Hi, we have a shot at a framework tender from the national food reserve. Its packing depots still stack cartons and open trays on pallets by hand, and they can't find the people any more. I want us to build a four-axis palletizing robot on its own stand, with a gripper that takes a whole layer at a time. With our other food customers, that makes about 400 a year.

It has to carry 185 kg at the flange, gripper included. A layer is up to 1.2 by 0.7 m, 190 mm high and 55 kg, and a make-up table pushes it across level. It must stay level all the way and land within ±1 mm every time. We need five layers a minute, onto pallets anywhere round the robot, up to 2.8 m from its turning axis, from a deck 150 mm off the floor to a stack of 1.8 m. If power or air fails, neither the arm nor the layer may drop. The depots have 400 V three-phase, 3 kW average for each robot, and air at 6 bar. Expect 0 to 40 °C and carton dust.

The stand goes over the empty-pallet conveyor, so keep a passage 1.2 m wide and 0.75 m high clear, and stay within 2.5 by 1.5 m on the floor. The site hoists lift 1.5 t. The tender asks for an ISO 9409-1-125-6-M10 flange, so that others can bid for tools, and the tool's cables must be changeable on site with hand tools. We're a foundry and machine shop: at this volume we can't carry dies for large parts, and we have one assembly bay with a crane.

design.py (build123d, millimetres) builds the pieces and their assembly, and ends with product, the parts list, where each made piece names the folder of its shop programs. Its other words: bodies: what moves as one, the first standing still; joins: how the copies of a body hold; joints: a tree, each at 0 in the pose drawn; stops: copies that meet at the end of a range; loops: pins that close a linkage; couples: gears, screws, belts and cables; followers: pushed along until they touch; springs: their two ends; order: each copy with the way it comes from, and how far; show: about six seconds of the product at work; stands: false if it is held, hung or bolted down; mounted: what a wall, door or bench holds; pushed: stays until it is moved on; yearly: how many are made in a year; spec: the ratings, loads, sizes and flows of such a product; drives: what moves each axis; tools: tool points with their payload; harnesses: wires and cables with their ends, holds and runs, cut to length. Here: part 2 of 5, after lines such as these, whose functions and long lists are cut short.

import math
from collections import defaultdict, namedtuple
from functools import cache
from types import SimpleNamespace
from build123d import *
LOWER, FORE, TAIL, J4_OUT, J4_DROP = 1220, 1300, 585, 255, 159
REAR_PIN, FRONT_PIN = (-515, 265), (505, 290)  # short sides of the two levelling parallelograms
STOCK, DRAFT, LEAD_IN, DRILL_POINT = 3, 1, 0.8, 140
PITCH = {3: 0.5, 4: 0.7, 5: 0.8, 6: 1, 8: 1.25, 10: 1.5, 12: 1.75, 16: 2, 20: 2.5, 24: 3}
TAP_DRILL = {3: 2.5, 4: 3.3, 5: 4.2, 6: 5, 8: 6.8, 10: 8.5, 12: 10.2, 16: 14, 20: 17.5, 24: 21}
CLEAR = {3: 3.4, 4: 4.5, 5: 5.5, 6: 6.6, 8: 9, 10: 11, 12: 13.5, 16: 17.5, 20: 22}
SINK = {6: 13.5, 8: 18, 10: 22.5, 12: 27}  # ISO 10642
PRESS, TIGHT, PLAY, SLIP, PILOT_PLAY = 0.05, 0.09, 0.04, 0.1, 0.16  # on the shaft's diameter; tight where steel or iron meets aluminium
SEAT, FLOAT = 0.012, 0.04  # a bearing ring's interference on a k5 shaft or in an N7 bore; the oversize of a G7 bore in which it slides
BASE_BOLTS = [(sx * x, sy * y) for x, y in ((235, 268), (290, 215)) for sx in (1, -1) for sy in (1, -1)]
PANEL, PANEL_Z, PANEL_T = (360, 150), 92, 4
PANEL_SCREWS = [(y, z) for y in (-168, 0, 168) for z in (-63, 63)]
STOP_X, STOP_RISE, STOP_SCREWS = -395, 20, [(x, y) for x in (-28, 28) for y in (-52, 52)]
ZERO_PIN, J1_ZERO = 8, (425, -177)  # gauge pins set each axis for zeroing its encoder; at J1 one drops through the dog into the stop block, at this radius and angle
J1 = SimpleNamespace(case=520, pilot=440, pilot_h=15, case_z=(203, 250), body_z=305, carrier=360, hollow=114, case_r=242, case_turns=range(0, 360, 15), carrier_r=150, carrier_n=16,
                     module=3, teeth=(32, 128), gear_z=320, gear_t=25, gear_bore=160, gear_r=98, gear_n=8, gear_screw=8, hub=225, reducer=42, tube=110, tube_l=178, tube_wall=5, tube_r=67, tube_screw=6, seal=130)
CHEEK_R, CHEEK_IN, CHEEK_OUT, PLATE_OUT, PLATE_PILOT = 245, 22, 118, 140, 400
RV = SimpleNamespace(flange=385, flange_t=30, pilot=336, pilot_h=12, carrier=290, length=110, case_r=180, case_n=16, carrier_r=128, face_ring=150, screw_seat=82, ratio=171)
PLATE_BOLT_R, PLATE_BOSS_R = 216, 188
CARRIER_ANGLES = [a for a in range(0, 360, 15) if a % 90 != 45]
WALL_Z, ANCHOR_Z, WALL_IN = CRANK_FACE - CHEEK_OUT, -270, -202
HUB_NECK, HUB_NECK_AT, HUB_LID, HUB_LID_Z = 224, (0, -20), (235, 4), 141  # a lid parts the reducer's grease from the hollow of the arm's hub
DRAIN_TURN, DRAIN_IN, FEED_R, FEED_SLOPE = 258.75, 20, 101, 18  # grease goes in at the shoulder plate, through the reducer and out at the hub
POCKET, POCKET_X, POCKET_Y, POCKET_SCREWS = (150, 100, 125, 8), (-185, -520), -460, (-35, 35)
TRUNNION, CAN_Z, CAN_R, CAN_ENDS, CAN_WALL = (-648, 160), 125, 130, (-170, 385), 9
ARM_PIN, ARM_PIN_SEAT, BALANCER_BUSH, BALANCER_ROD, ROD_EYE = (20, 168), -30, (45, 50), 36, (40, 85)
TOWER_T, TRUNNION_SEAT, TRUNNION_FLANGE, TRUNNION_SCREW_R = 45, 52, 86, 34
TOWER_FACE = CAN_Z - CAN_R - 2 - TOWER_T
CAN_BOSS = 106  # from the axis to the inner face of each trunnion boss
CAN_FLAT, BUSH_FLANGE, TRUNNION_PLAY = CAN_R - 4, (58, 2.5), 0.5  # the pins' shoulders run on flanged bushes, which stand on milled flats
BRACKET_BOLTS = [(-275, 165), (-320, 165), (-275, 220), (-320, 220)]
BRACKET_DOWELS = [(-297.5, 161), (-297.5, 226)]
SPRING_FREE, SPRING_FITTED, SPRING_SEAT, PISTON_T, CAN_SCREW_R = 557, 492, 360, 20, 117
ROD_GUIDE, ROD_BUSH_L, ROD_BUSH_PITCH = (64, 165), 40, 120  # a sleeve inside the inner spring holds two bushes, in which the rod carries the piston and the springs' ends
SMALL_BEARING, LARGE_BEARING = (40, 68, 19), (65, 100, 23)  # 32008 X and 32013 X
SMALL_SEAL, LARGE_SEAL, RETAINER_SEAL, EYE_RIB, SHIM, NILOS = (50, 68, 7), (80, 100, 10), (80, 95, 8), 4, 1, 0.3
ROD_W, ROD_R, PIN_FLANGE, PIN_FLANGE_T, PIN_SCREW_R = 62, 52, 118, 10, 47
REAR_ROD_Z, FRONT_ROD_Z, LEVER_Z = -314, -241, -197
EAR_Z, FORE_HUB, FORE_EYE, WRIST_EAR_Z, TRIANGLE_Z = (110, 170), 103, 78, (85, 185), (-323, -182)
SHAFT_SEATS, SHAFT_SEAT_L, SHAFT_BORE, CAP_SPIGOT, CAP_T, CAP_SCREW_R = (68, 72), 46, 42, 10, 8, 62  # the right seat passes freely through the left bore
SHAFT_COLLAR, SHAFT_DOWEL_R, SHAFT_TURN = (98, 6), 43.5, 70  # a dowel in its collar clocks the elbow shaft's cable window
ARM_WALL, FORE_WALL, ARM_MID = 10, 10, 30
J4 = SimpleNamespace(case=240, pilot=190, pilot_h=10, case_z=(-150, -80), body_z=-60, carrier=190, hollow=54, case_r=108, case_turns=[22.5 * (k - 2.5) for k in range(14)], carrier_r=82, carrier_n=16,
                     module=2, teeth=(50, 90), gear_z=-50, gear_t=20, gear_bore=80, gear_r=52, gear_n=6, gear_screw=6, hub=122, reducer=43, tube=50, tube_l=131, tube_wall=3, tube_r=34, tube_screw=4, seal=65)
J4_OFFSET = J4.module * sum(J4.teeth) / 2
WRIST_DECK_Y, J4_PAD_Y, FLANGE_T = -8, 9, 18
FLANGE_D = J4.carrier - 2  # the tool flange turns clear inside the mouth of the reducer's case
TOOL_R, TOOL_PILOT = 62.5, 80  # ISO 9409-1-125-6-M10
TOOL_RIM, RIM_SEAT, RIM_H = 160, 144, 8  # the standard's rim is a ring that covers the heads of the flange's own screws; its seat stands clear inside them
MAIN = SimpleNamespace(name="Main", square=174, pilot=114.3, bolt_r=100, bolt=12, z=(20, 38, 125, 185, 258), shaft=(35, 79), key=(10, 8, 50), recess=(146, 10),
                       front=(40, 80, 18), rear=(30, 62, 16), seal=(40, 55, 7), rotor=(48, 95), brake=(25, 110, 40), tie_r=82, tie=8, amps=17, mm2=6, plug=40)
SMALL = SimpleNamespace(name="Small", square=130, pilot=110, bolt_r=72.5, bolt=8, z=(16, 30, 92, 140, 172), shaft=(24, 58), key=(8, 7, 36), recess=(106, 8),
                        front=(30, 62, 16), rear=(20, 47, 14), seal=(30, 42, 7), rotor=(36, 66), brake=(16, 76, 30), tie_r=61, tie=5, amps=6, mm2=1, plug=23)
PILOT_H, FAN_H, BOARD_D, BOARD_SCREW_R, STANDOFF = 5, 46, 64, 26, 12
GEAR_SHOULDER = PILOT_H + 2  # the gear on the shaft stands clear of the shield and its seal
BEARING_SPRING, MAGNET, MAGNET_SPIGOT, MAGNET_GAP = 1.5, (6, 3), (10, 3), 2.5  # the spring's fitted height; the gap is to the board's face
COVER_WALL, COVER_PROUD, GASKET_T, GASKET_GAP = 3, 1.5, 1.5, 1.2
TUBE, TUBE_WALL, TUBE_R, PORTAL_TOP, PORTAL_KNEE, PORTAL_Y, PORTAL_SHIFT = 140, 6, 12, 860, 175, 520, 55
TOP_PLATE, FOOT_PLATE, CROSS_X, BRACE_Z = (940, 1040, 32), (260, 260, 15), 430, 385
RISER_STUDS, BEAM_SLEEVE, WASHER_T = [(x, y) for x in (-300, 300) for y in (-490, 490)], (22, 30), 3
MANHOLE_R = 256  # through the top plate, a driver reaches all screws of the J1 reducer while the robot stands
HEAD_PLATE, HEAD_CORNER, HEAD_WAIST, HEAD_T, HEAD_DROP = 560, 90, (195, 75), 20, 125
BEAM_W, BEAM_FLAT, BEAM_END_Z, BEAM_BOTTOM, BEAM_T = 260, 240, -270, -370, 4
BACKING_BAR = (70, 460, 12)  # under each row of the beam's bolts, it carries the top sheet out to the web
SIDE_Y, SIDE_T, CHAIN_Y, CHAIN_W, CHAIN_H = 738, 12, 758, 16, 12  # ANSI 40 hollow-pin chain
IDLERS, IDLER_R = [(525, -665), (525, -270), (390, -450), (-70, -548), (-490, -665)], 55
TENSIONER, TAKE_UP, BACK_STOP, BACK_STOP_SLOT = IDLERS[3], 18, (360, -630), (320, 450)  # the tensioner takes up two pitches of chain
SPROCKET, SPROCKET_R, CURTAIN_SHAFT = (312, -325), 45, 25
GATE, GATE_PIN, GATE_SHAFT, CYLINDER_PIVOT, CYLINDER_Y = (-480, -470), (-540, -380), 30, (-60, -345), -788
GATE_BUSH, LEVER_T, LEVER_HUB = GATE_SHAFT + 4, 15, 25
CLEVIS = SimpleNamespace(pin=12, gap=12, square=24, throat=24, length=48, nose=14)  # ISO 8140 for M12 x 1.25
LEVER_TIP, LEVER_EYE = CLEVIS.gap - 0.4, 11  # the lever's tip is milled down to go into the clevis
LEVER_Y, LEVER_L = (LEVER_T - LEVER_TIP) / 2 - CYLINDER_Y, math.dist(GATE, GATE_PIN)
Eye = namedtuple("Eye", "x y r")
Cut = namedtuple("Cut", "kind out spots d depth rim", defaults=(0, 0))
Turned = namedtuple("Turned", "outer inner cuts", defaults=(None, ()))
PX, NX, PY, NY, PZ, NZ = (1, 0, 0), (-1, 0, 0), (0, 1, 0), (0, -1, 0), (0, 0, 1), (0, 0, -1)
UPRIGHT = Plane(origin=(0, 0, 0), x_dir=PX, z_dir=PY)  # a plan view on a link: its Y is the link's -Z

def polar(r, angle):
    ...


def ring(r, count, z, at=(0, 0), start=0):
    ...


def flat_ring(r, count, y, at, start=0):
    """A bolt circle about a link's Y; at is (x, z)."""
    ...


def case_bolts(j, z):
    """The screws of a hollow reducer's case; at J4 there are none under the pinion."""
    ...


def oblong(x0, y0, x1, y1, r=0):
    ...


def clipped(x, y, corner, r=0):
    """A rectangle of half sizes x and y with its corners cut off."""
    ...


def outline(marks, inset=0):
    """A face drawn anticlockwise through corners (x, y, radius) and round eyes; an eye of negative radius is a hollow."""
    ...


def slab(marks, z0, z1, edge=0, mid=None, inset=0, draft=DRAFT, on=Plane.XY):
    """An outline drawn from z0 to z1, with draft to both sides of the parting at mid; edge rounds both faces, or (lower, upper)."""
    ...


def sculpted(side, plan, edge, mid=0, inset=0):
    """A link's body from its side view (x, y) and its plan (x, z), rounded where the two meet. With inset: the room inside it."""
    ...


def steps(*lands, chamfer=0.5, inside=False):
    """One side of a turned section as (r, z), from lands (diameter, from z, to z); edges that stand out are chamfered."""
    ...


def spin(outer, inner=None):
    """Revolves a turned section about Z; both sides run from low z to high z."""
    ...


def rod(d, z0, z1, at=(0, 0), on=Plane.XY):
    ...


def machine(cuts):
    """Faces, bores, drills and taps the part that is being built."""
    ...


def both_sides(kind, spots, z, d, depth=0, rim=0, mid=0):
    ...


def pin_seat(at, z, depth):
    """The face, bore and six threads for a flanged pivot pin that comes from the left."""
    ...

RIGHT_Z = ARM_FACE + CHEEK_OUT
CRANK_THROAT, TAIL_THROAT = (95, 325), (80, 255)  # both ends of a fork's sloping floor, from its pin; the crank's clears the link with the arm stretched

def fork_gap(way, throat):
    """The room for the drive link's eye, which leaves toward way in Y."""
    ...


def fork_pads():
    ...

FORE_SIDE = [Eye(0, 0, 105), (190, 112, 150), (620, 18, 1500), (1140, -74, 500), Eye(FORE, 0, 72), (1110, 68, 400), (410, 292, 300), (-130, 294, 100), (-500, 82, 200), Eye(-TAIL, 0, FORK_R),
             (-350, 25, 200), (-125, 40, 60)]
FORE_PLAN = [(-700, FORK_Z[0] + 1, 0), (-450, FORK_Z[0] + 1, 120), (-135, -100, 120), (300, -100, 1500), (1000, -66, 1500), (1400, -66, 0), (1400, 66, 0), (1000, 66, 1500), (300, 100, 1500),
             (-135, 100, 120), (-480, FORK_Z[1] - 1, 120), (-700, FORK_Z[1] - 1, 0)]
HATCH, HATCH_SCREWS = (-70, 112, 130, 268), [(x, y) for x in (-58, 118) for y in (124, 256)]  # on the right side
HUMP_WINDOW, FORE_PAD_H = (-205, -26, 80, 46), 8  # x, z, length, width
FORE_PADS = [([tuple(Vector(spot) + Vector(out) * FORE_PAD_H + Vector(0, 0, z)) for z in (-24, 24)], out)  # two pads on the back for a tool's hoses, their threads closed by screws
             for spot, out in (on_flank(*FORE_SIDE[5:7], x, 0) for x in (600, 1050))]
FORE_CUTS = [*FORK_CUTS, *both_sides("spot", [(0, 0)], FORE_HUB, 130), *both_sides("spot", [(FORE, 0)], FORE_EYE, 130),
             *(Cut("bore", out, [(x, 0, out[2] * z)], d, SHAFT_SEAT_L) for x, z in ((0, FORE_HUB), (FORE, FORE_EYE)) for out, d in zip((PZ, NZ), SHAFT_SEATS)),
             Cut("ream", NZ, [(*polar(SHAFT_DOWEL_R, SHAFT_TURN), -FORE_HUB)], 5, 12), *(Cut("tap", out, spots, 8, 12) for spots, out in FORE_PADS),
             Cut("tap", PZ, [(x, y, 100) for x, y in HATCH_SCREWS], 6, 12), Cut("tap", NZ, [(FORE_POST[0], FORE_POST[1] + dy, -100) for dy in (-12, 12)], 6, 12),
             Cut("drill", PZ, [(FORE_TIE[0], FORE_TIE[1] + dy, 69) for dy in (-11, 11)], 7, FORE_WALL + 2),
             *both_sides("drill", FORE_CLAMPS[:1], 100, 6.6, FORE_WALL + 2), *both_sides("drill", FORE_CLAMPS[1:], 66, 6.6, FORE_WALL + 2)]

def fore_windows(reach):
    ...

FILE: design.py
@cache
def fore_room():
    with BuildPart() as room:
        add(sculpted(FORE_SIDE, FORE_PLAN, 20, 0, FORE_WALL))
        add(slab([(-800, -200, 0), (-150, -200, 0), (-470, 35, 0), (-470, 300, 0), (-800, 300, 0)], -250, 250, draft=0), mode=Mode.SUBTRACT)
        for x, z in ((0, FORE_HUB), (FORE, FORE_EYE)):  # bosses for the two shafts
            add([slab([Eye(x, 0, 52)], z - 44, z, (5, 0), mid=z, draft=2), slab([Eye(x, 0, 52)], -z, 44 - z, (0, 5), draft=2)], mode=Mode.SUBTRACT)
    return room.solid()


@cache
def forearm_casting():
    with BuildPart() as part:
        add(sculpted(FORE_SIDE, FORE_PLAN, 20))
        add(fork_pads())
        for x, z in ((0, FORE_HUB), (FORE, FORE_EYE)):
            add(slab([Eye(x, 0, 50)], -z - STOCK, z + STOCK, mid=0))
        for spots, out in FORE_PADS:
            add(Plane((*spots[0][:2], 0), x_dir=out, z_dir=PZ) * slab(oblong(-FORE_PAD_H - 6, -16, 0.4, 16, 3), -40, 40, 2, mid=0))
        add([fore_room(), fork_gap(-1, TAIL_THROAT), *fore_windows(150)], mode=Mode.SUBTRACT)
        add(slab(oblong(*HATCH, 45), 80, 110, inset=24, mid=110, draft=3), mode=Mode.SUBTRACT)
    return part.solid()


def make_forearm():
    with BuildPart() as part:
        add(forearm_casting())
        machine(FORE_CUTS)
    return part.part


# ======================================================================== triangular link (origin on the elbow)
HOOD_TURN, HOOD_SCREWS = 142, [polar(120, a) for a in (-125, -55, 55, 125)]
TRIANGLE_MID, TRIANGLE_CLAMPS = -288, [(385, 215), (200, 60), (-195, 50), (-385, 190)]  # holes for holding on the machine
TRIANGLE_SEATS = (-194 - LARGE_BEARING[2], -272)
ROD_ROOM_R, ROD_ROOM_Z, ROD_ROOM_TURN = 136, -296, 226  # the rim steps down beside the hub, where the rear rod passes over it with the arm back
TRIANGLE_CUTS = [Cut("spot", NZ, [(0, 0, TRIANGLE_Z[0])], 280), Cut("bore", NZ, [(0, 0, TRIANGLE_Z[0])], LARGE_BEARING[1], TRIANGLE_SEATS[1] - TRIANGLE_Z[0]),
                 Cut("spot", PZ, [(0, 0, TRIANGLE_Z[1])], 180), Cut("bore", PZ, [(0, 0, TRIANGLE_Z[1])], LARGE_BEARING[1], TRIANGLE_Z[1] - TRIANGLE_SEATS[0]),
                 Cut("tap", NZ, [tuple(Vector(*at, TRIANGLE_Z[0]).rotate(Axis.Z, HOOD_TURN)) for at in HOOD_SCREWS], 6, 15),
                 *pin_seat(FRONT_PIN, TRIANGLE_Z[0], 50), *pin_seat(REAR_PIN, ANCHOR_Z, WALL_IN - ANCHOR_Z + 2),
                 Cut("drill", NZ, [(x, y, -304 if x > 0 else -258) for x, y in TRIANGLE_CLAMPS], 6.6, 30)]


@cache
def triangle_casting():
    side = [Eye(0, 0, 145), Eye(*FRONT_PIN, 70), (-10, 88, 330), Eye(*REAR_PIN, 86)]
    plan = [(-650, -266, 0), (-330, -266, 100), (-140, -320, 80), (620, -320, 0), (620, -276, 0), (290, -276, 80), (130, WALL_IN, 80), (-650, WALL_IN, 0)]
    with BuildPart() as part:
        add(sculpted(side, plan, 10, TRIANGLE_MID))
        add(slab([Eye(*REAR_PIN, 73)], -225, WALL_IN + 4, (5, 0), mid=WALL_IN + 4, draft=3), mode=Mode.SUBTRACT)
        add(Rot(0, 0, ROD_ROOM_TURN) * slab(oblong(ROD_ROOM_R, -260, 220, 100, 10), -330, ROD_ROOM_Z, (0, 5), mid=-330, draft=1), mode=Mode.SUBTRACT)
        add(slab([Eye(0, 0, 135)], TRIANGLE_Z[0] - STOCK, TRIANGLE_MID, mid=TRIANGLE_MID, draft=2))
        add(slab([Eye(0, 0, 128), (285, 58, 15), (215, 188, 15), (0, 100, 200), (-105, 118, 15)], -280, WALL_IN + 4, (5, 0), mid=WALL_IN + 4, draft=2), mode=Mode.SUBTRACT)
        add(slab([Eye(0, 0, 76)], -282, TRIANGLE_Z[1] + STOCK, draft=2))
        add(slab([Eye(*FRONT_PIN, 62)], TRIANGLE_Z[0] - STOCK, -305, mid=-305, draft=3))
        add(slab([Eye(*REAR_PIN, 72)], ANCHOR_Z - STOCK, -260, mid=-260, draft=5))
        add(slab([(158, -22, 22), (455, 188, 25), (398, 275, 25), (85, 122, 14), (140, 60, 120)], -330, -304, (0, 7), draft=8), mode=Mode.SUBTRACT)
        rear = [(-142, -54, 12), (-150, 45, 100), (-120, 135, 18), (-400, 290, 25), (-462, 165, 25)]
        add(slab(rear, -330, -258, (0, 6), draft=3), mode=Mode.SUBTRACT)
        add(slab(rear, -236, WALL_IN + 4, (6, 0), mid=WALL_IN + 4, draft=5), mode=Mode.SUBTRACT)
        add(rod(90, TRIANGLE_Z[0] - 10, TRIANGLE_Z[1] + 10), mode=Mode.SUBTRACT)
    return part.solid()


def make_triangle():
    with BuildPart() as part:
        add(triangle_casting())
        machine(TRIANGLE_CUTS)
    return part.part


# ======================================================================== wrist housing (origin on the wrist pivot)
J4_AT, J4_MOTOR_AT = (J4_OUT, 0), (J4_OUT, J4_OFFSET)
WRIST_CLAMPS, WRIST_DECK_CLAMPS = [(415, 175), (120, 70)], [(125, -122), (125, 122), (335, -130)]  # holes for holding on the machine
WRIST_POST, WRIST_PORTS = (J4_OUT - 75, WRIST_DECK_Y - 2, -112), [(J4_OUT + 70, WRIST_DECK_Y - 2, z) for z in (-25, 25)]
TOOL_PANEL_AT, TOOL_POST = (J4_OUT + 12, WRIST_DECK_Y - 2, -107), (390, 175, -146)  # the gripper's lines plug in on the panel, and are tied to a post on the lever
WRIST_CUTS = [*both_sides("spot", [(0, 0)], WRIST_EAR_Z[1], 156), *both_sides("bore", [(0, 0)], WRIST_EAR_Z[1], LARGE_BEARING[1], 48),
              *both_sides("tap", ring(CAP_SCREW_R, 6, 0), WRIST_EAR_Z[1], 6, 15), *pin_seat(FRONT_PIN, LEVER_Z, 59),
              Cut("spot", NY, [(J4_OUT, J4.case_z[1], 0)], 256), Cut("bore", NY, [(J4_OUT, J4.case_z[1], 0)], J4.pilot, J4.pilot_h + 1),
              Cut("pocket", NY, [(J4_OUT, J4.case_z[1] + J4.pilot_h + 1, 0)], J4.pilot - 1, 44),
              Cut("tap", NY, [(x + J4_OUT, y, -z) for x, z, y in case_bolts(J4, J4.case_z[1])], 8, 25),
              Cut("spot", PY, [(J4_OUT, WRIST_DECK_Y, 0)], 90), Cut("bore", PY, [(J4_OUT, WRIST_DECK_Y, 0)], J4.tube + 2, 16, 3.3),
              Cut("tap", PY, flat_ring(J4.tube_r, 4, WRIST_DECK_Y, J4_AT, 45), J4.tube_screw, 8),
              Cut("spot", PY, [(J4_OUT, J4_PAD_Y, J4_OFFSET)], 180), Cut("bore", PY, [(J4_OUT, J4_PAD_Y, J4_OFFSET)], SMALL.pilot, 12, 3.3),
              Cut("tap", PY, flat_ring(SMALL.bolt_r, 4, J4_PAD_Y, J4_MOTOR_AT, 45), SMALL.bolt, 18),
              Cut("tap", PY, WRIST_PORTS, 10, 15, 1),
              Cut("tap", PY, [(*WRIST_POST[:2], WRIST_POST[2] + dz) for dz in (-12, 12)] + [(TOOL_PANEL_AT[0] + dx, *TOOL_PANEL_AT[1:]) for dx in (-12, 12)], 6, 14),
              Cut("tap", PZ, ring(12, 2, TOOL_POST[2], TOOL_POST, 45), 6, 13), Cut("drill", NZ, ring(PIN_SCREW_R, 6, LEVER_Z, FRONT_PIN), TAP_DRILL[8], 59),
              Cut("drill", PZ, [(x, y, -146) for x, y in WRIST_CLAMPS], 6.6, 39), Cut("drill", PY, [(x, WRIST_DECK_Y - 2, z) for x, z in WRIST_DECK_CLAMPS], 6.6, 72)]


@cache
def wrist_room():
    # the J4 gear case
    with BuildPart() as room:
        add(rod(J4.pilot - 2 * STOCK, J4.case_z[1] - STOCK, WRIST_DECK_Y - 14, J4_AT, UPRIGHT))
        add(rod(J4.tube - 4, WRIST_DECK_Y - 20, WRIST_DECK_Y + STOCK, J4_AT, UPRIGHT))
        add(rod(SMALL.pilot - 3, J4.gear_z - 8, J4_PAD_Y + STOCK, (J4_OUT, -J4_OFFSET), UPRIGHT))
    return room.solid()


@cache
def wrist_casting():
    lever = [Eye(0, 0, 72), (255, -78, 200), (372, -45, 40), Eye(*FRONT_PIN, 78)]
    deck = [(30, -170, 10), (170, -175, 30), Eye(J4_OUT, -J4_OFFSET, 74), (345, -100, 20), Eye(J4_OUT, 0, 128), (350, 170, 15), (30, 170, 10), (30, 90, 10), (112, 90, 25), (112, -90, 25), (30, -90, 10)]
    with BuildPart() as part:
        add(slab(lever, -184, -146, 6, mid=-165))
        for hole in ([(202, 18, 15), (351, 14, 12), (365, 43, 12), (281, 178, 20), (238, 180, 20), (164, 111, 15)], [(345, 235, 8), (420, 255, 8), (415, 285, 8)]):
            add(slab(hole, -190, -140, draft=2), mode=Mode.SUBTRACT)
        add(slab([(430, 112, 12), (472, 189, 12), (425, 236, 30), (348, 212, 12)], -190, -168, (0, 5), draft=5), mode=Mode.SUBTRACT)
        add(slab([Eye(*FRONT_PIN, 68)], LEVER_Z - STOCK, -140, (0, 4), mid=-165, draft=2))
        add(slab([Eye(0, 0, 75)], -WRIST_EAR_Z[1] - STOCK, -WRIST_EAR_Z[0], (0, 6), mid=-165))
        add(slab([Eye(0, 0, 77)], WRIST_EAR_Z[0], WRIST_EAR_Z[1] + STOCK, (6, 0)))
        add(slab(deck, J4.case_z[1] + 5, WRIST_DECK_Y - 2, 7, draft=0, on=UPRIGHT))
        add(rod(J4.case + 6, J4.case_z[1] - STOCK, -60, J4_AT, UPRIGHT))
        add(rod(80, -20, WRIST_DECK_Y + STOCK, J4_AT, UPRIGHT))
        add(slab([(J4_OUT + x, y - J4_OFFSET, r) for x, y, r in clipped(67, 67, 13, 5)], -24, J4_PAD_Y + STOCK, (3, 0), draft=0, on=UPRIGHT))
        add([wrist_room(), rod(LARGE_BEARING[1] - 8, -200, 200)], mode=Mode.SUBTRACT)
    return part.solid()


def make_wrist_housing():
    with BuildPart() as part:
        add(wrist_casting())
        machine(WRIST_CUTS)
    return part.part


# ======================================================================== shoulder plate and gears
PLATE_FACE = PLATE_OUT - CHEEK_OUT
PLATE_FLOOR = RV.length - CHEEK_OUT
PLATE_BOSSES = [polar(PLATE_BOSS_R, a) for a in (22.5, 67.5, 112.5, 157.5, 247.5, 292.5)]
CARRIER_BOLTS = [polar(RV.carrier_r, a) for a in CARRIER_ANGLES]
PLATE_FEED = [Cut("tap", PZ, [(FEED_R, 0, PLATE_FACE)], 10, 12, 1),  # the nipple beside the motor, and a slanted passage to it from the motor's bore
              Cut("drill", tuple(Vector(NX).rotate(Axis.Y, -FEED_SLOPE)), [(MAIN.pilot / 2, 0, -3)], 5, 45)]
PLATE_CUTS = [*PLATE_FEED, Cut("face", NZ, [(0, 0, -14)], PLATE_PILOT + 12), Cut("spigot", NZ, [(0, 0, -14)], PLATE_PILOT - PILOT_PLAY, 14, 2 * CHEEK_R), Cut("bore", NZ, [(0, 0, -14)], RV.carrier, PLATE_FLOOR + 14),
              Cut("face", PZ, [(0, 0, PLATE_FACE)], 312), Cut("bore", PZ, [(0, 0, PLATE_FACE)], MAIN.pilot, PLATE_FACE - PLATE_FLOOR + 1, 3.3),
              Cut("drill", PZ, [(x, y, PLATE_FACE) for x, y in CARRIER_BOLTS], CLEAR[16], 31), Cut("tap", PZ, ring(MAIN.bolt_r, 4, PLATE_FACE, start=45), MAIN.bolt, 26),
              Cut("drill", PZ, ring(PLATE_BOLT_R, 12, 17, start=15), CLEAR[16], 18), Cut("counterbore", PZ, ring(PLATE_BOLT_R, 12, 17, start=15), 26, 5),
              Cut("tap", PZ, [(x, y, 21) for x, y in PLATE_BOSSES], 8, 10), Cut("drill", PZ, ring(PLATE_BOLT_R + 5, 6, 17), 6.6, 21),
              Cut("drill", PZ, ring(172, 2, 17), 6.6, 21)]  # the 6.6 holes hold it on the machine


@cache
def shoulder_plate_casting():
    with BuildPart() as part:
        add(slab([Eye(0, 0, CHEEK_R - 3)], -STOCK, 17, (0, 4)))
        add(slab([Eye(0, 0, PLATE_PILOT / 2 + STOCK + 1)], -14 - STOCK, -STOCK, mid=0, draft=2))
        add(slab([Eye(0, 0, 186)], -20, -STOCK, (0, 4), draft=5), mode=Mode.SUBTRACT)
        add(slab([Eye(0, 0, 158)], -14 - STOCK, 0, mid=0, draft=5))
        add([slab([Eye(0, 0, 152)], 15, PLATE_FACE + STOCK, draft=8), *(slab([Eye(x, y, 19)], 15, 21, (0, 1.5), draft=10) for x, y in PLATE_BOSSES)])
    return part.solid()


def make_shoulder_plate():
    with BuildPart() as part:
        add(shoulder_plate_casting())
        machine(PLATE_CUTS)
    return part.part


BACKLASH = 0.1


def gear_face(module, teeth):
    """Involute teeth of 20 degrees, one of them on +X."""
    pitch, angle = module * teeth / 2, math.radians(20)
    base, root, tip = pitch * math.cos(angle), pitch - 1.25 * module, pitch + module
    involute = lambda a: math.tan(a) - a
    half = lambda r: math.degrees((math.pi * module / 2 - BACKLASH) / (2 * pitch) + involute(angle) - involute(math.acos(min(base / r, 1))))
    radii, edges = [root, (root + tip) / 2, tip], []
    for k in range(teeth):
        up, down, after = ([polar(r, 360 * (k + j) / teeth + s * half(r)) for r in radii] for j, s in ((0, -1), (0, 1), (1, -1)))
        edges += [Edge.make_three_point_arc(*up), Edge.make_line(up[-1], down[-1]), Edge.make_three_point_arc(*down[::-1]), Edge.make_line(down[0], after[0])]
    return Face(Wire(edges))


def gear_section(j):
    return Turned(steps((j.module * (j.teeth[1] + 2), 0, j.gear_t), chamfer=0), steps((j.gear_bore, 0, j.gear_t), chamfer=0),
                  [Cut("drill", PZ, ring(j.gear_r, j.gear_n, j.gear_t), CLEAR[j.gear_screw], j.gear_t + 1)])


def make_centre_gear(j):
    with BuildPart() as part:
        extrude(gear_face(j.module, j.teeth[1]), j.gear_t, dir=PZ)
        add(rod(j.gear_bore, 0, j.gear_t), mode=Mode.SUBTRACT)
        machine(gear_section(j).cuts)
    return part.part


def pinion_section(j, m):
    length = m.shaft[1] - GEAR_SHOULDER
    return Turned(steps((j.module * (j.teeth[0] + 2), 0, j.gear_t), (m.shaft[0] + 22, j.gear_t, length), chamfer=0), steps((m.shaft[0], 0, length), inside=True))


def keyway_top(m):
    return m.shaft[0] / 2 + 3.3  # DIN 6885


def make_pinion(j, m):
    outer, inner, _ = pinion_section(j, m)
    with BuildPart() as part:
        spin(outer, inner)
        extrude(gear_face(j.module, j.teeth[0]), outer[-1][1], dir=PZ, mode=Mode.INTERSECT)
        Box(keyway_top(m), m.key[0], 200, align=(Align.MIN, Align.CENTER, Align.CENTER), mode=Mode.SUBTRACT)
    return part.part


# ======================================================================== turned pieces: outside, inside, cuts
JOURNAL = 2 * SMALL_BEARING[2] + EYE_RIB - 0.5  # short of the stack: the end screw, at 45 N m, clamps cone, spacer and cone solid against the pin's shoulder
PIN_HOLES = Cut("drill", PZ, ring(PIN_SCREW_R, 6, PIN_FLANGE_T), CLEAR[8], PIN_FLANGE_T + 1, SINK[8])
LARGE_SEAT = CAP_SPIGOT + LARGE_BEARING[2]
CAN_MOUTH, PISTON_ROD_Z = 208, (-45, 597)
LINK_BUSH, LINK_SPIGOT = 39, 24  # the pin reaches into the bush, so both ears of the fork carry it


def through_pin(shank, spigot=0):
    end = -shank - JOURNAL - spigot
    return Turned(steps((SMALL_BEARING[0], end, -shank), (SMALL_SEAL[0] - PLAY, -shank, 0), (PIN_FLANGE, 0, PIN_FLANGE_T), chamfer=1), None, [PIN_HOLES, Cut("tap", NZ, [(0, 0, end)], 10, 26)])


def end_washer(d, t, screw):
    return Turned(steps((d, 0, t)), None, [Cut("drill", PZ, [(0, 0, t)], CLEAR[screw], t + 1, SINK[screw])])


def bearing_cap(d, bore=0):
    inner = steps((91, SHIM - CAP_SPIGOT, 0), (bore, 0, CAP_T), inside=True)
    return Turned(steps((LARGE_BEARING[1] - SLIP, SHIM - CAP_SPIGOT, 0), (d, 0, CAP_T), chamfer=1), inner, [Cut("drill", PZ, ring(CAP_SCREW_R, 6, CAP_T), CLEAR[6], CAP_T + 1, SINK[6])])


def spacer(length, nose=0):
    """The nose bears on the small end of a cone, inside its cage."""
    return Turned(steps(*[(72, 0, nose)] * bool(nose), (LARGE_SEAL[0], nose, length), chamfer=1), steps((LARGE_BEARING[0] + 0.1, 0, length), inside=True))


def shaft_lands(start, hub, ear, collar):
    """A cross shaft from the left: bearing seat, seal track, collar, the two seats in the forearm, bearing seat."""
    return [(LARGE_BEARING[0], start, LARGE_SEAT - ear), (LARGE_SEAL[0], LARGE_SEAT - ear, -hub - collar[1]), (collar[0], -hub - collar[1], -hub),
            (SHAFT_SEATS[1] + TIGHT, -hub, SHAFT_SEAT_L - hub), (SHAFT_SEATS[0] + TIGHT, SHAFT_SEAT_L - hub, hub - 1), (LARGE_BEARING[0], hub - 1, ear - CAP_SPIGOT)]


def cable_tube(j, seat):
    length, wall = j.tube_l, j.tube_wall
    return Turned(steps((j.tube, -length, -seat), (j.tube + 2 - PILOT_PLAY, -seat, 0), (2 * j.tube_r + 3 * j.tube_screw, 0, 5), chamfer=0.4),
                  steps((j.tube - 2 * wall, -length, 5), chamfer=1, inside=True), [Cut("drill", PZ, ring(j.tube_r, 4, 5, start=45), CLEAR[j.tube_screw], 6)])


TRUNNION_SHANK = CAN_Z - TOWER_FACE - CAN_FLAT - BUSH_FLANGE[1] - TRUNNION_PLAY
LOCKNUT_Z = TRIANGLE_SEATS[1] - LARGE_BEARING[2]
TURNED = {
    "Rod pin": Turned(steps((SMALL_SEAL[0] - PLAY, -20, 0), (PIN_FLANGE, 0, PIN_FLANGE_T), (SMALL_SEAL[0], PIN_FLANGE_T, 23), (SMALL_BEARING[0], 23, 23 + JOURNAL), chamfer=1), None,
                      [PIN_HOLES, Cut("tap", PZ, [(0, 0, 23 + JOURNAL)], 10, 26)]),
    "Link pin": through_pin(LINK_BUSH, LINK_SPIGOT),
    "Front pin": through_pin(61),
    "Link bush": Turned(steps((SMALL_SEAL[0] - PLAY, 0, LINK_BUSH)), steps((SMALL_BEARING[0] + PLAY, 0, LINK_SPIGOT), (0, LINK_SPIGOT, LINK_BUSH), inside=True),
                        [Cut("drill", PZ, [(0, 0, LINK_BUSH)], CLEAR[10], LINK_BUSH - LINK_SPIGOT + 1, SINK[10])]),
    "Cone spacer": Turned(steps((46, 0, EYE_RIB), chamfer=0.3), steps((SMALL_BEARING[0] + SLIP, 0, EYE_RIB), chamfer=0.3, inside=True)),  # ground to its pair of bearings for 0.03 of preload
    "End washer": end_washer(50, 8, 10),
    "Pinion washer": end_washer(44, 7, 8),
    "Rod cap": Turned(steps((SMALL_BEARING[1] - SLIP, -8, 0), (92, 0, 3), chamfer=0.8), [(30, -8), (30, 0), (0, 0), (0, 3)]),  # its spigot slides in by hand
    "Elbow shaft": Turned(steps((LARGE_BEARING[0], LOCKNUT_Z - 15, LOCKNUT_Z), (62, LOCKNUT_Z, LOCKNUT_Z + 5), *shaft_lands(LOCKNUT_Z + 5, FORE_HUB, EAR_Z[1], SHAFT_COLLAR), chamfer=0.6), None,
                          [Cut("drill", NZ, [(0, 0, LOCKNUT_Z - 15)], SHAFT_BORE, 360, SHAFT_BORE + 4), Cut("drill", NZ, [(SHAFT_DOWEL_R, 0, -FORE_HUB - SHAFT_COLLAR[1])], 5.2, SHAFT_COLLAR[1] + 1)]),
    "Wrist shaft": Turned(steps(*shaft_lands(CAP_SPIGOT - WRIST_EAR_Z[1], FORE_EYE, WRIST_EAR_Z[1], (86, SHAFT_COLLAR[1])), chamfer=0.6),
                          None, [Cut("drill", NZ, [(0, 0, CAP_SPIGOT - WRIST_EAR_Z[1])], SHAFT_BORE, 2 * (WRIST_EAR_Z[1] - CAP_SPIGOT) + 1, SHAFT_BORE + 4)]),
    "Elbow spacer": spacer(EAR_Z[1] - LARGE_SEAT - FORE_HUB),
    "Triangle spacer": spacer(CAP_SPIGOT - EAR_Z[1] - TRIANGLE_SEATS[0] - LARGE_BEARING[2], 5),
    "Wrist spacer": spacer(WRIST_EAR_Z[1] - LARGE_SEAT - FORE_EYE),
    "Elbow cap": bearing_cap(165),
    "Elbow retainer": bearing_cap(165, RETAINER_SEAL[1]),
    "Wrist cap": bearing_cap(145),
    "Trunnion pin": Turned(steps((BALANCER_BUSH[0] - PLAY, -TRUNNION_SHANK - 20, -TRUNNION_SHANK), (TRUNNION_SEAT - PLAY, -TRUNNION_SHANK, 0), (TRUNNION_FLANGE, 0, CAP_T), chamfer=1), None,
                           [Cut("drill", PZ, ring(TRUNNION_SCREW_R, 4, CAP_T), CLEAR[6], CAP_T + 1, SINK[6])]),
    "Balancer pin": Turned(steps((52, -5, 0), (BALANCER_BUSH[0] + PRESS, 0, 132), (BALANCER_BUSH[0] - PLAY, 132, CAN_Z + ROD_EYE[0] / 2 - ARM_PIN_SEAT), chamfer=1), None,
                           [Cut("tap", NZ, [(0, 0, -5)], 20, 35)]),  # its head is the press's stop; the thread takes a puller

    "Piston": Turned(steps((202, -PISTON_T, 0), (152, 0, 10), (99, 10, 20), chamfer=1), steps((24.5, -PISTON_T, 20), inside=True)),
    "Piston rod": Turned(steps((24, PISTON_ROD_Z[0], 20), (BALANCER_ROD - PLAY, 20, PISTON_ROD_Z[1] - 62), (24, PISTON_ROD_Z[1] - 62, PISTON_ROD_Z[1]), chamfer=2)),
    "J1 cable tube": cable_tube(J1, 20),
    "J4 cable tube": cable_tube(J4, 14),
    "Tool flange": Turned(steps((RIM_SEAT, 0, RIM_H), (FLANGE_D, RIM_H, FLANGE_T), chamfer=1), steps((TOOL_PILOT, 0, 6), (50, 6, FLANGE_T - 4), (90, FLANGE_T - 4, FLANGE_T), inside=True),
                          [Cut("tap", NZ, ring(TOOL_R, 6, 0, start=30), 10, FLANGE_T + 3), Cut("ream", NZ, [(TOOL_R, 0, 0)], 10, FLANGE_T + 1),
                           Cut("drill", NZ, ring(J4.carrier_r, J4.carrier_n, RIM_H, start=22.5), CLEAR[8], FLANGE_T - RIM_H + 1, SINK[8])]),
    "Flange rim": Turned(steps((TOOL_RIM, 0.1, RIM_H)), steps((RIM_SEAT + PLAY, 0.1, RIM_H), inside=True)),  # 0.1 behind the face, so that the tool bears on the flange
}
SHAFT_WINDOW = Cut("slot", PX, [(35, 0, -5)], 38, 29, 100)  # where the harness leaves the elbow shaft


def brake_z(m):
    return m.z[3] - (30 if m is MAIN else 23)


for m in (MAIN, SMALL):
    front, rear, top = m.z[1] - m.recess[1], m.z[2] + m.recess[1], brake_z(m) + m.brake[2]
    TURNED[f"{m.name} motor shaft"] = Turned(
        steps((m.shaft[0], 0.5 - m.shaft[1], -GEAR_SHOULDER), (m.front[0], -GEAR_SHOULDER, front), (m.rotor[0], front, rear - 8), (m.rear[0] + 6, rear - 8, rear), (m.rear[0], rear, brake_z(m) + 2),
              (m.brake[0], brake_z(m) + 2, top), (MAGNET_SPIGOT[0], top, top + MAGNET_SPIGOT[1])), None, [Cut("tap", NZ, [(0, 0, 0.5 - m.shaft[1])], 8, 20)])
HOLDER_L = STANDOFF - MAGNET_GAP  # the holder centres the magnet and keeps it off the steel shaft
TURNED["Magnet holder"] = Turned(steps((14, 0, HOLDER_L)), None, [Cut("ream", NZ, [(0, 0, 0)], MAGNET_SPIGOT[0] + 0.05, MAGNET_SPIGOT[1] + 1), Cut("ream", PZ, [(0, 0, HOLDER_L)], MAGNET[0] + 0.05, HOLDER_L)])


def make_turned(name):
    with BuildPart() as part:
        spin(TURNED[name].outer, TURNED[name].inner)
        machine(TURNED[name].cuts)
    return part.part


def make_elbow_shaft():
    with BuildPart() as part:
        add(make_turned("Elbow shaft"))
        machine([SHAFT_WINDOW])
    return part.part


def keyway(m):
    return Cut("slot", PX, [(m.shaft[0] / 2, 0, 8 + m.key[2] / 2 - m.shaft[1])], m.key[0], m.key[1] - 3, m.key[2])  # DIN 6885


def make_motor_shaft(m):
    with BuildPart() as part:
        add(make_turned(f"{m.name} motor shaft"))
        machine([keyway(m)])
    return part.part


# ======================================================================== motor housings and encoder board
def octagon(m, r=5):
    return clipped(m.square / 2, m.square / 2, m.square * 0.293, r)


def front_shield_section(m):
    seat, pilot = m.z[1] - m.recess[1], (m.pilot - SLIP) / 2
    floor = seat - m.front[2]
    return Turned([(pilot - 0.5, -PILOT_H), (pilot, 0.5 - PILOT_H), (pilot, 0), (0.68 * m.square, 0), (0.68 * m.square, m.z[1])],
                  steps((m.seal[1], -PILOT_H, 2), (m.seal[0] + 8, 2, floor - 1), (m.front[1] - 10, floor - 1, floor), (m.front[1], floor, seat), (m.recess[0], seat, m.z[1]), inside=True))


def front_shield_cuts(m):
    return [Cut("drill", NZ, ring(m.bolt_r, 4, 0, start=45), CLEAR[m.bolt], m.z[0] + 1), Cut("tap", PZ, ring(m.tie_r, 4, m.z[1], start=22.5), m.tie, 16)]


def cast_recess(m, floor, rim):
    return slab([Eye(0, 0, m.recess[0] / 2 - 2)], floor + 2, rim + 2, (3, 0), mid=rim + 2, draft=2)


def front_shield_casting(m):
    with BuildPart() as part:
        add(slab(clipped(m.square / 2, m.square / 2, m.square / 16, 3), -2, m.z[0], (0, 1.5)))
        add(slab(octagon(m), m.z[0] - 2, m.z[1] + 2, inset=0.5))
        add(slab([Eye(0, 0, m.pilot / 2 + 2.5)], -PILOT_H - 2, -2, mid=0, draft=3))
        add([rod(m.seal[0] + 2, -10, m.z[1] + 2), cast_recess(m, m.z[1] - m.recess[1], m.z[1])], mode=Mode.SUBTRACT)
    return part.solid()


def make_front_shield(m):
    with BuildPart() as part:
        spin(*front_shield_section(m)[:2])
        add(front_shield_casting(m), mode=Mode.INTERSECT)
        machine(front_shield_cuts(m))
    return part.part


def rear_shield_section(m):
    seat = m.z[2] + m.recess[1]
    floor = seat + m.rear[2] + BEARING_SPRING  # the rear bearing floats, and a wave spring preloads both
    return Turned([(0.58 * m.square, z) for z in m.z[2:4]],
                  steps((m.recess[0], m.z[2], seat), (m.rear[1] + FLOAT, seat, floor), (m.rear[1] - 8, floor, brake_z(m)), (m.recess[0], brake_z(m), m.z[3]), inside=True))


def rear_shield_proud(m, z):
    """How far the drafted shield stands outside the stator; its rear face carries the whole rim of the cover."""
    return COVER_PROUD + (m.z[3] - z) * math.tan(math.radians(DRAFT))


def signal_socket_at(m):
    return 0, -m.square / 2 - COVER_PROUD - 0.4, (brake_z(m) + m.z[3]) / 2


def rear_shield_cuts(m):
    return [Cut("drill", PZ, ring(m.tie_r, 4, m.z[3], start=22.5), CLEAR[m.tie], m.z[3] - m.z[2] + 1), Cut("tap", PZ, ring(m.tie_r, 4, m.z[3], start=-22.5), 5, 14),
            Cut("tap", PZ, ring(m.brake[1] / 2 - 6, 3, brake_z(m), start=30), 4, 9), Cut("tap", NY, [signal_socket_at(m)], 16, 20, 1.5)]


def rear_shield_casting(m):
    with BuildPart() as part:
        add(slab(octagon(m), m.z[2] - 2, m.z[3] + 2, inset=-rear_shield_proud(m, m.z[2] - 2)))
        add([rod(m.rear[1] - 14, m.z[2] - 2, m.z[3] + 2), cast_recess(m, brake_z(m), m.z[3])], mode=Mode.SUBTRACT)
    return part.solid()


def make_rear_shield(m):
    with BuildPart() as part:
        spin(*rear_shield_section(m)[:2])
        add(rear_shield_casting(m), mode=Mode.INTERSECT)
        machine(rear_shield_cuts(m))
    return part.part


def cover_height(m):
    return m.z[4] - m.z[3] - GASKET_GAP


def encoder_cover_body(m, wall=0):
    """The outside of the cover, or with a wall the room inside it."""
    high = cover_height(m)
    with BuildPart() as part:
        add(slab(octagon(m, 8), 0, high - wall, (0, 5 - wall), inset=wall - COVER_PROUD))
        if m is SMALL:
            add(slab(clipped(42, 42, 22, 8), 5, high + 16 - wall, (0, 5 - wall), inset=wall, draft=3))
    return part.solid()


def make_encoder_cover(m):
    """The screws' towers stand on the shield, and so set the gasket's squeeze."""
    towers, high = ring(m.tie_r, 4, 0, start=-22.5), cover_height(m)
    with BuildPart() as part:
        add(encoder_cover_body(m))
        add(encoder_cover_body(m, COVER_WALL), mode=Mode.SUBTRACT)
        add([slab([Eye(x, y, 5 + high / 60)], -GASKET_GAP, high - 1, mid=high) for x, y, _ in towers])
        add([slab([Eye(x, y, CLEAR[5] / 2)], -GASKET_GAP, high, mid=high / 2, draft=-0.7) for x, y, _ in towers], mode=Mode.SUBTRACT)
    return part.part


def gasket_outlines(m):
    return [clipped(half, half, 0.586 * half, r) for half, r in ((m.square / 2 + COVER_PROUD, 9.5), (m.square / 2 - 2.5, 5.5))]


def make_cover_gasket(m):
    outer, inner = gasket_outlines(m)
    with BuildPart() as part:
        extrude(outline(outer), GASKET_T, dir=PZ)
        extrude(outline(inner), GASKET_T, dir=PZ, mode=Mode.SUBTRACT)
    return part.part


BOARD_T, BOARD_HOLES = 1.6, ring(BOARD_SCREW_R, 3, 0, start=90)


def make_encoder_board():
    with BuildPart() as part:
        add(rod(BOARD_D, 0, BOARD_T))
        machine([Cut("drill", NZ, BOARD_HOLES, 3.2, 3)])
    return part.part


# ======================================================================== spring balancer
BRACKET_OUT = CAN_Z + CAN_R + 2 + TOWER_T
BRACKET_CLAMPS = [(-400, 192), (-570, 170)]  # holes for holding on the machine
BRACKET_CUTS = [Cut("spot", NZ, [(-298, 192, RIGHT_Z)], 150), Cut("drill", NZ, [(x, y, RIGHT_Z) for x, y in BRACKET_BOLTS], CLEAR[16], 29),
                Cut("ream", NZ, [(x, y, RIGHT_Z) for x, y in BRACKET_DOWELS], 10.02, 17),
                Cut("spot", PZ, [(-298, 192, RIGHT_Z + 28)], 150), Cut("spot", PZ, [(*TRUNNION, BRACKET_OUT)], 110),
                *both_sides("bore", [TRUNNION], TOWER_T / 2, TRUNNION_SEAT, 24, mid=BRACKET_OUT - TOWER_T / 2),
                Cut("tap", PZ, ring(TRUNNION_SCREW_R, 4, BRACKET_OUT, TRUNNION), 6, 14), Cut("drill", PZ, [(*BRACKET_CLAMPS[0], 315), (*BRACKET_CLAMPS[1], 301)], 6.6, 46)]


@cache
def balancer_bracket_casting():
    side = [Eye(*TRUNNION, 58), (-250, 138, 20), (-250, 256, 20)]
    plan = [(-720, BRACKET_OUT - TOWER_T, 0), (-560, BRACKET_OUT - TOWER_T, 100), (-385, RIGHT_Z + 2, 100), (-240, RIGHT_Z + 2, 0), (-240, RIGHT_Z + 28, 0), (-385, RIGHT_Z + 28, 100),
            (-560, BRACKET_OUT - 1, 100), (-720, BRACKET_OUT - 1, 0)]
    with BuildPart() as part:
        add(sculpted(side, plan, 4, RIGHT_Z + 7))
        add(slab(oblong(-340, 148, -256, 240, 12), RIGHT_Z - STOCK, RIGHT_Z + 28 + STOCK, mid=RIGHT_Z + 7))
        add(slab([Eye(*TRUNNION, 50)], BRACKET_OUT - 4, BRACKET_OUT + STOCK, draft=5))
    return part.solid()


def make_balancer_bracket():
    with BuildPart() as part:
        add(balancer_bracket_casting())
        machine(BRACKET_CUTS)
    return part.part


CAN_CUTS = [Cut("face", NZ, [(0, 0, CAN_ENDS[0])], 2 * CAN_R + 10), Cut("bore", NZ, [(0, 0, CAN_ENDS[0])], CAN_MOUTH, 32),
            Cut("ream", PZ, [(0, 0, CAN_ENDS[1])], BALANCER_ROD + 4, ROD_GUIDE[1] + 2), Cut("tap", NZ, ring(CAN_SCREW_R, 8, CAN_ENDS[0], start=22.5), 10, 20),
            *(Cut(kind, (s, 0, 0), [(s * CAN_R, 0, 0)], d, depth) for s in (1, -1) for kind, d, depth in (("counterbore", BUSH_FLANGE[0] + 2, CAN_R - CAN_FLAT), ("ream", BALANCER_BUSH[1], 28)))]


@cache
def can_room():
    r, z = CAN_R - CAN_WALL, CAN_ENDS[0]
    mouth, sleeve = CAN_MOUTH / 2 - STOCK, ROD_GUIDE[0] / 2
    with BuildPart() as room:
        spin([(mouth, z - STOCK), (mouth, z + 28), (r, z + 42), (r, SPRING_SEAT - 18), (102, SPRING_SEAT), (74, SPRING_SEAT), (73, SPRING_SEAT - 10), (49.5, SPRING_SEAT - 10), (48.5, SPRING_SEAT - 20),
              (sleeve + 8, SPRING_SEAT - 20), (sleeve + 3, SPRING_SEAT - 25), (sleeve, CAN_ENDS[1] - ROD_GUIDE[1])])
        for turn in (0, 180):  # bosses for the trunnion bushes
            add(Rot(0, 0, turn) * slab([Eye(0, 0, 48)], CAN_BOSS, CAN_R, mid=CAN_R, draft=15, on=Plane.YZ), mode=Mode.SUBTRACT)
    return room.solid()


@cache
def balancer_can_casting():
    with BuildPart() as part:
        add(slab([Eye(0, 0, CAN_R)], CAN_ENDS[0] - STOCK, CAN_ENDS[1], (0, 35), draft=0))
        add(can_room(), mode=Mode.SUBTRACT)
    return part.solid()


def make_balancer_can():
    with BuildPart() as part:
        add(balancer_can_casting())
        machine(CAN_CUTS)
    return part.part


TURNED["Balancer lid"] = Turned([*steps((CAN_MOUTH - 0.1, -5, 0))[:2], (CAN_MOUTH / 2 - 0.05, 0), (CAN_R, 0), (CAN_R, 12), (CAN_R - 1, 13), (103, 13), (50, 22)], steps((SMALL_BEARING[1], -5, 22), inside=True),
                                [Cut("drill", PZ, ring(CAN_SCREW_R, 8, 13, start=22.5), CLEAR[10], 14, SINK[10])])


# ======================================================================== J1 stop
# The lever lies on one of its two feet. The dog tips it over on its way to 180 degrees, and 2.5 degrees further meets its head with its whole height.
# J1's peak torque is 36 kN there: 160 MPa under the foot, 120 MPa in the pin, 340 MPa in the neck, which gives first in a crash and is then replaced
STOP_BLOCK, STOP_SLOT, STOP_T, STOP_PIN = (90, 156, 42), (20.8, 136), 20, 20
STOP_SIDE = [(28, -STOP_RISE, 2), (52, -STOP_RISE, 2), (55, 37, 4), (82, 37, 3)]  # foot and head; the other side is its mirror image about the diagonal
STOP_LEVER = [Eye(0, 0, STOP_RISE - 2), *STOP_SIDE, (82, 82, 4), *((y, x, r) for x, y, r in STOP_SIDE[::-1])]
STOP_BLOCK_CUTS = [Cut("drill", PZ, [(x, y, STOP_BLOCK[2]) for x, y in STOP_SCREWS], CLEAR[16], STOP_BLOCK[2]), Cut("counterbore", PZ, [(x, y, STOP_BLOCK[2]) for x, y in STOP_SCREWS], 26, 14),
                   Cut("slot", PZ, [(0, 0, STOP_BLOCK[2])], STOP_SLOT[0], STOP_BLOCK[2] + 0.5, STOP_SLOT[1]), Cut("ream", PX, [(STOP_BLOCK[0] / 2, 0, STOP_RISE)], STOP_PIN, STOP_BLOCK[0] + 1),
                   Cut("ream", PZ, ring(J1_ZERO[0], 1, STOP_BLOCK[2], (-STOP_X, 0), J1_ZERO[1]), ZERO_PIN, 16)]
STOP_LEVER_CUTS = [Cut("ream", PZ, [(0, 0, STOP_T)], STOP_PIN + SLIP, STOP_T + 1)]


def make_stop_block():
    with BuildPart() as part:
        Box(*STOP_BLOCK, align=(Align.CENTER, Align.CENTER, Align.MIN))
        fillet(part.edges().filter_by(Axis.Y), 2)
        machine(STOP_BLOCK_CUTS)
    return part.part


# ======================================================================== hood over the elbow shaft (outward is -Z, mouth toward +X)
HOOD_H, HOOD_BOX = 100, [(-92, -64, 22), (20, -78, 80), (122, -60, 22), (122, 60, 22), (20, 78, 80), (-92, 64, 22)]
HOOD_BOSS = (0, -105, -13)
HOOD_CUTS = [Cut("drill", NZ, [(x, y, -7) for x, y in HOOD_SCREWS], CLEAR[6], 8)]


def hood_mouth():
    return slab(oblong(-32, 6 - HOOD_H, 32, -30, 8), 95, 200, draft=0, on=Plane.YZ)


@cache
def elbow_hood_casting():
    with BuildPart() as part:
        add(slab([Eye(0, 0, 137)], -7, 0, (2, 0), mid=0, draft=3))
        add(slab([Eye(*HOOD_BOSS[:2], 14)], HOOD_BOSS[2], -3, (3, 0), mid=0, draft=6))
        add(slab(HOOD_BOX, -HOOD_H, -3, (9, 0), mid=0, draft=6))
        add(slab(oblong(90, -16, 165, 16, 6), -HOOD_H, 6 - HOOD_H, mid=0, draft=3))  # tongue for the conduit's tie
        add([slab(HOOD_BOX, 6 - HOOD_H, 0, (4, 0), mid=0, inset=6, draft=6), hood_mouth()], mode=Mode.SUBTRACT)
    return part.solid()


def make_elbow_hood():
    with BuildPart() as part:
        add(elbow_hood_casting())
        machine(HOOD_CUTS)
    return part.part


# ======================================================================== flat pieces: thickness, outline, cut-outs, drilled holes
Flat = namedtuple("Flat", "t marks holes cuts", defaults=((), ()))
SOCKETS = {"Power socket": (-75, 103), "Feedback socket": (-10, 83)}  # place and pitch of the screws: heavy-duty housings 16 B and 10 B
BATTERY_Y, FUSE_Y, AIR_Y, BATTERY_SCREWS = 88, 24, -128, oblong(-45, -30, 45, 30)
MANHOLE_SCREWS = ring(MANHOLE_R + 16, 6, 0, start=30)
HANGER_SCREWS = [(x, z) for x in (-35, 35) for z in (-HEAD_T / 2, -HEAD_DROP - HEAD_T / 2)]
HEAD_REACH = (HEAD_PLATE - HEAD_CORNER) / math.sqrt(2)
BEAM_BOLT_X, BEAM_BOLT_Y = (-85, 85), (-175, 0, 175)
BEAM_BOLTS, BEAM_END_SCREWS = [(x, y) for x in BEAM_BOLT_X for y in BEAM_BOLT_Y], [(x, z) for x in (-90, 90) for z in (-345, -300)]
RAIL_X, RAIL_SCREWS = (-425, 460), [(x, -705) for x in (-350, 17.5, 385)]
GEARBOX_SCREWS = [(SPROCKET[0] + x, SPROCKET[1] + z) for x, z in ((-62, -45), (-25, -62), (-80, 45), (10, -62))]
VALVE_SCREWS, GRIPPER_POST, HOSE_TIE = [(y, -260) for y in (-82, 82)], (130, 165), (-480, -260)
BEAM_Y = SIDE_Y - SIDE_T
BEAM_TIP_Y, BEAM_TIP_Z = BEAM_Y - 1.1, BEAM_END_Z - BEAM_T - 0.8  # the top sheet butts on the end plates and is welded across them
BEAM_PATH = [(-BEAM_TIP_Y, BEAM_TIP_Z), (-BEAM_FLAT, -HEAD_DROP - HEAD_T - BEAM_T), (BEAM_FLAT, -HEAD_DROP - HEAD_T - BEAM_T), (BEAM_TIP_Y, BEAM_TIP_Z)]


def rounds(spots, d):
    return [[Eye(x, y, d / 2)] for x, y, *_ in spots]


def socket_screws(y, pitch):
    return oblong(y - 16, -pitch / 2, y + 16, pitch / 2)


def head_star():
    """Four arms that reach the hangers, with a waist between each two."""
    (waist, flat), tip = HEAD_WAIST, HEAD_PLATE / 2
    quarter = [(waist, -flat, 40), (waist, flat, 40), (tip, tip - HEAD_CORNER, 2), (tip - HEAD_CORNER, tip, 2)]
    return [(c * x - s * y, s * x + c * y, r) for c, s in ((1, 0), (0, 1), (-1, 0), (0, -1)) for x, y, r in quarter]


def through(kind, spots, t, d):
    return Cut(kind, PZ, [(x, y, t) for x, y, *_ in spots], d, t + (2 * PITCH[d] if kind == "tap" else 1))


FLAT = {
    "Connector plate": Flat(PANEL_T, oblong(-PANEL[0] / 2, -PANEL[1] / 2, PANEL[0] / 2, PANEL[1] / 2, 6),
                            [*rounds(PANEL_SCREWS, CLEAR[6]), *(oblong(y - 17.5, 10.5 - pitch / 2, y + 17.5, pitch / 2 - 10.5, 2) for y, pitch in SOCKETS.values()),
                             oblong(BATTERY_Y - 38.5, -38.5, BATTERY_Y + 38.5, 38.5, 3), [Eye(AIR_Y, 0, 7.2)], [Eye(FUSE_Y, 0, 6.2)]],
                            [through("tap", [spot for socket in SOCKETS.values() for spot in socket_screws(*socket)] + [(BATTERY_Y + u, v) for u, v, _ in BATTERY_SCREWS], PANEL_T, 4)]),
    "Hub lid": Flat(HUB_LID[1], [Eye(0, 0, HUB_LID[0] / 2)]),
    "Forearm hatch": Flat(3, oblong(*HATCH, 10), rounds(HATCH_SCREWS, CLEAR[6])),
    "Pocket plate": Flat(12, oblong(-85, -58, 85, 58, 12), rounds([(x, 0) for x in POCKET_SCREWS], CLEAR[16])),
    "Rod eye": Flat(ROD_EYE[0], [Eye(0, 0, 38), (42, -22, 20), (ROD_EYE[1], -22, 3), (ROD_EYE[1], 22, 3), (42, 22, 20)], (),
                    [Cut("bore", PZ, [(0, 0, ROD_EYE[0])], BALANCER_BUSH[1], ROD_EYE[0] + 0.5), Cut("tap", PX, [(ROD_EYE[1], 0, ROD_EYE[0] / 2)], 24, 46)]),
    "Stop lever": Flat(STOP_T, STOP_LEVER, (), STOP_LEVER_CUTS),
    "Top plate": Flat(TOP_PLATE[2], oblong(-TOP_PLATE[0] / 2, -TOP_PLATE[1] / 2, TOP_PLATE[0] / 2, TOP_PLATE[1] / 2, 60), [[Eye(0, 0, MANHOLE_R)]],
                      [through("tap", BASE_BOLTS, TOP_PLATE[2], 20), Cut("tap", NZ, MANHOLE_SCREWS, 6, 14), through("drill", [(x + PORTAL_SHIFT, y) for x, y in RISER_STUDS], TOP_PLATE[2], CLEAR[20])]),
    "Riser hatch": Flat(2, [Eye(0, 0, MANHOLE_R + 30)], rounds(MANHOLE_SCREWS, CLEAR[6])),
    "Foot plate": Flat(FOOT_PLATE[2], oblong(-FOOT_PLATE[0] / 2, -FOOT_PLATE[1] / 2, FOOT_PLATE[0] / 2, FOOT_PLATE[1] / 2, 15), rounds([*oblong(-102, -102, 102, 102), (0, 0)], 22)),
    "Head plate": Flat(HEAD_T, head_star(), [[Eye(0, 0, 30)]],
                       [through("drill", ring(TOOL_R, 6, 0, start=30), HEAD_T, CLEAR[10]), through("ream", [(TOOL_R, 0)], HEAD_T, 10.05), through("drill", BEAM_BOLTS, HEAD_T, CLEAR[8]),
                        through("tap", [(GRIPPER_POST[0], GRIPPER_POST[1] + dy) for dy in (-12, 12)], HEAD_T, 6),
                        *(Cut("tap", (*polar(1, a), 0), [tuple(Vector(HEAD_REACH, y, HEAD_T / 2).rotate(Axis.Z, a)) for y in (-35, 35)], 8, 18) for a in (45, 135, 225, 315))]),
    "Hanger": Flat(10, [(-58, 6, 5), (-58, -160, 40), (0, -225, 30), (58, -160, 40), (58, 6, 5)], [*rounds(HANGER_SCREWS, CLEAR[8]), oblong(-25, -65, 25, -30, 8), [Eye(0, -170, 18)]]),
    "Beam side": Flat(BEAM_T, [(-BEAM_Y, BEAM_BOTTOM, 0), (BEAM_Y, BEAM_BOTTOM, 0), (BEAM_Y, BEAM_END_Z - BEAM_T - 1.1, 0), (*BEAM_PATH[2], 6), (*BEAM_PATH[1], 6), (-BEAM_Y, BEAM_END_Z - BEAM_T - 1.1, 0)],
                      [*rounds(VALVE_SCREWS + [(HOSE_TIE[0], HOSE_TIE[1] + dz) for dz in (-9, 9)], CLEAR[6]), oblong(130, -320, 290, -255, 25), oblong(-290, -320, -130, -255, 25)]),
    "Beam end": Flat(SIDE_T, oblong(-BEAM_W / 2 - 8, BEAM_BOTTOM - 8, BEAM_W / 2 + 8, BEAM_END_Z, 4), (), [through("tap", BEAM_END_SCREWS, SIDE_T, 8), through("drill", [CYLINDER_PIVOT], SIDE_T, CLEAR[10])]),
    "Backing bar": Flat(BACKING_BAR[2], oblong(-BACKING_BAR[0] / 2, -BACKING_BAR[1] / 2, BACKING_BAR[0] / 2, BACKING_BAR[1] / 2, 8), (),
                        [through("drill", [(0, y) for y in BEAM_BOLT_Y], BACKING_BAR[2], CLEAR[8])]),
    "Side plate": Flat(SIDE_T, [(-530, -718, 30), (578, -718, 53), Eye(*IDLERS[1], 53), (462, -400, 25), (395, -400, 25), (385, -262, 70), (-150, -262, 30), (-220, -345, 40), (-530, -425, 30)],
                       [oblong(60, -640, 255, -528, 10), oblong(-366, -565, -164, -520, 20), oblong(BACK_STOP_SLOT[0], BACK_STOP[1] - 4.75, BACK_STOP_SLOT[1], BACK_STOP[1] + 4.75, 4),
                        [(TENSIONER[0] + x, TENSIONER[1] + z, r) for x, z, r in oblong(-5.5, -5 - TAKE_UP, 5.5, 5 + TAKE_UP, 5)]],
                       [through("tap", [spot for spot in IDLERS if spot != TENSIONER], SIDE_T, 12), Cut("bore", PZ, [(*SPROCKET, SIDE_T)], 47, SIDE_T + 0.5), Cut("bore", PZ, [(*GATE, SIDE_T)], GATE_BUSH, SIDE_T + 0.5),
                        through("drill", BEAM_END_SCREWS + GEARBOX_SCREWS, SIDE_T, CLEAR[8]), through("drill", [CYLINDER_PIVOT], SIDE_T, CLEAR[10]), through("tap", RAIL_SCREWS, SIDE_T, 6)]),
    "Gate flap": Flat(4, oblong(-700, -215, 700, 0, 5)),
    "Gate lever": Flat(LEVER_T, [Eye(0, 0, LEVER_HUB), Eye(LEVER_L, 0, LEVER_EYE)], (),
                       [Cut("bore", PZ, [(0, 0, LEVER_T)], GATE_SHAFT + 0.05, LEVER_T + 0.5), Cut("pocket", PZ, [(LEVER_L, 0, LEVER_T)], 60, LEVER_T - LEVER_TIP),
                        through("ream", [(LEVER_L, 0)], LEVER_TIP, CLEVIS.pin), Cut("ream", PY, [(0, LEVER_HUB, LEVER_T / 2)], 8, 2 * LEVER_HUB + 1)]),
}


def make_flat(name):
    plate = FLAT[name]
    with BuildPart() as part:
        extrude(outline(plate.marks), plate.t, dir=PZ)
        for hole in plate.holes:
            extrude(outline(hole), plate.t, dir=PZ, mode=Mode.SUBTRACT)
        machine(plate.cuts)
    return part.part


# ======================================================================== bent strips: thickness, radius, width, path of the underside (x, z), cut-outs by leg
Bent = namedtuple("Bent", "t radius width path holes")
POST_H, POST_X, MAST = 100, 34, (80, 185)
TOOL_SOCKETS = {"Tool power socket": (94, -16, 20), "Signal socket": (60, -16, 16), "Valve socket": (94, 16, 12), "Air union": (60, 16, 14)}  # on the tool panel: up, across, thread
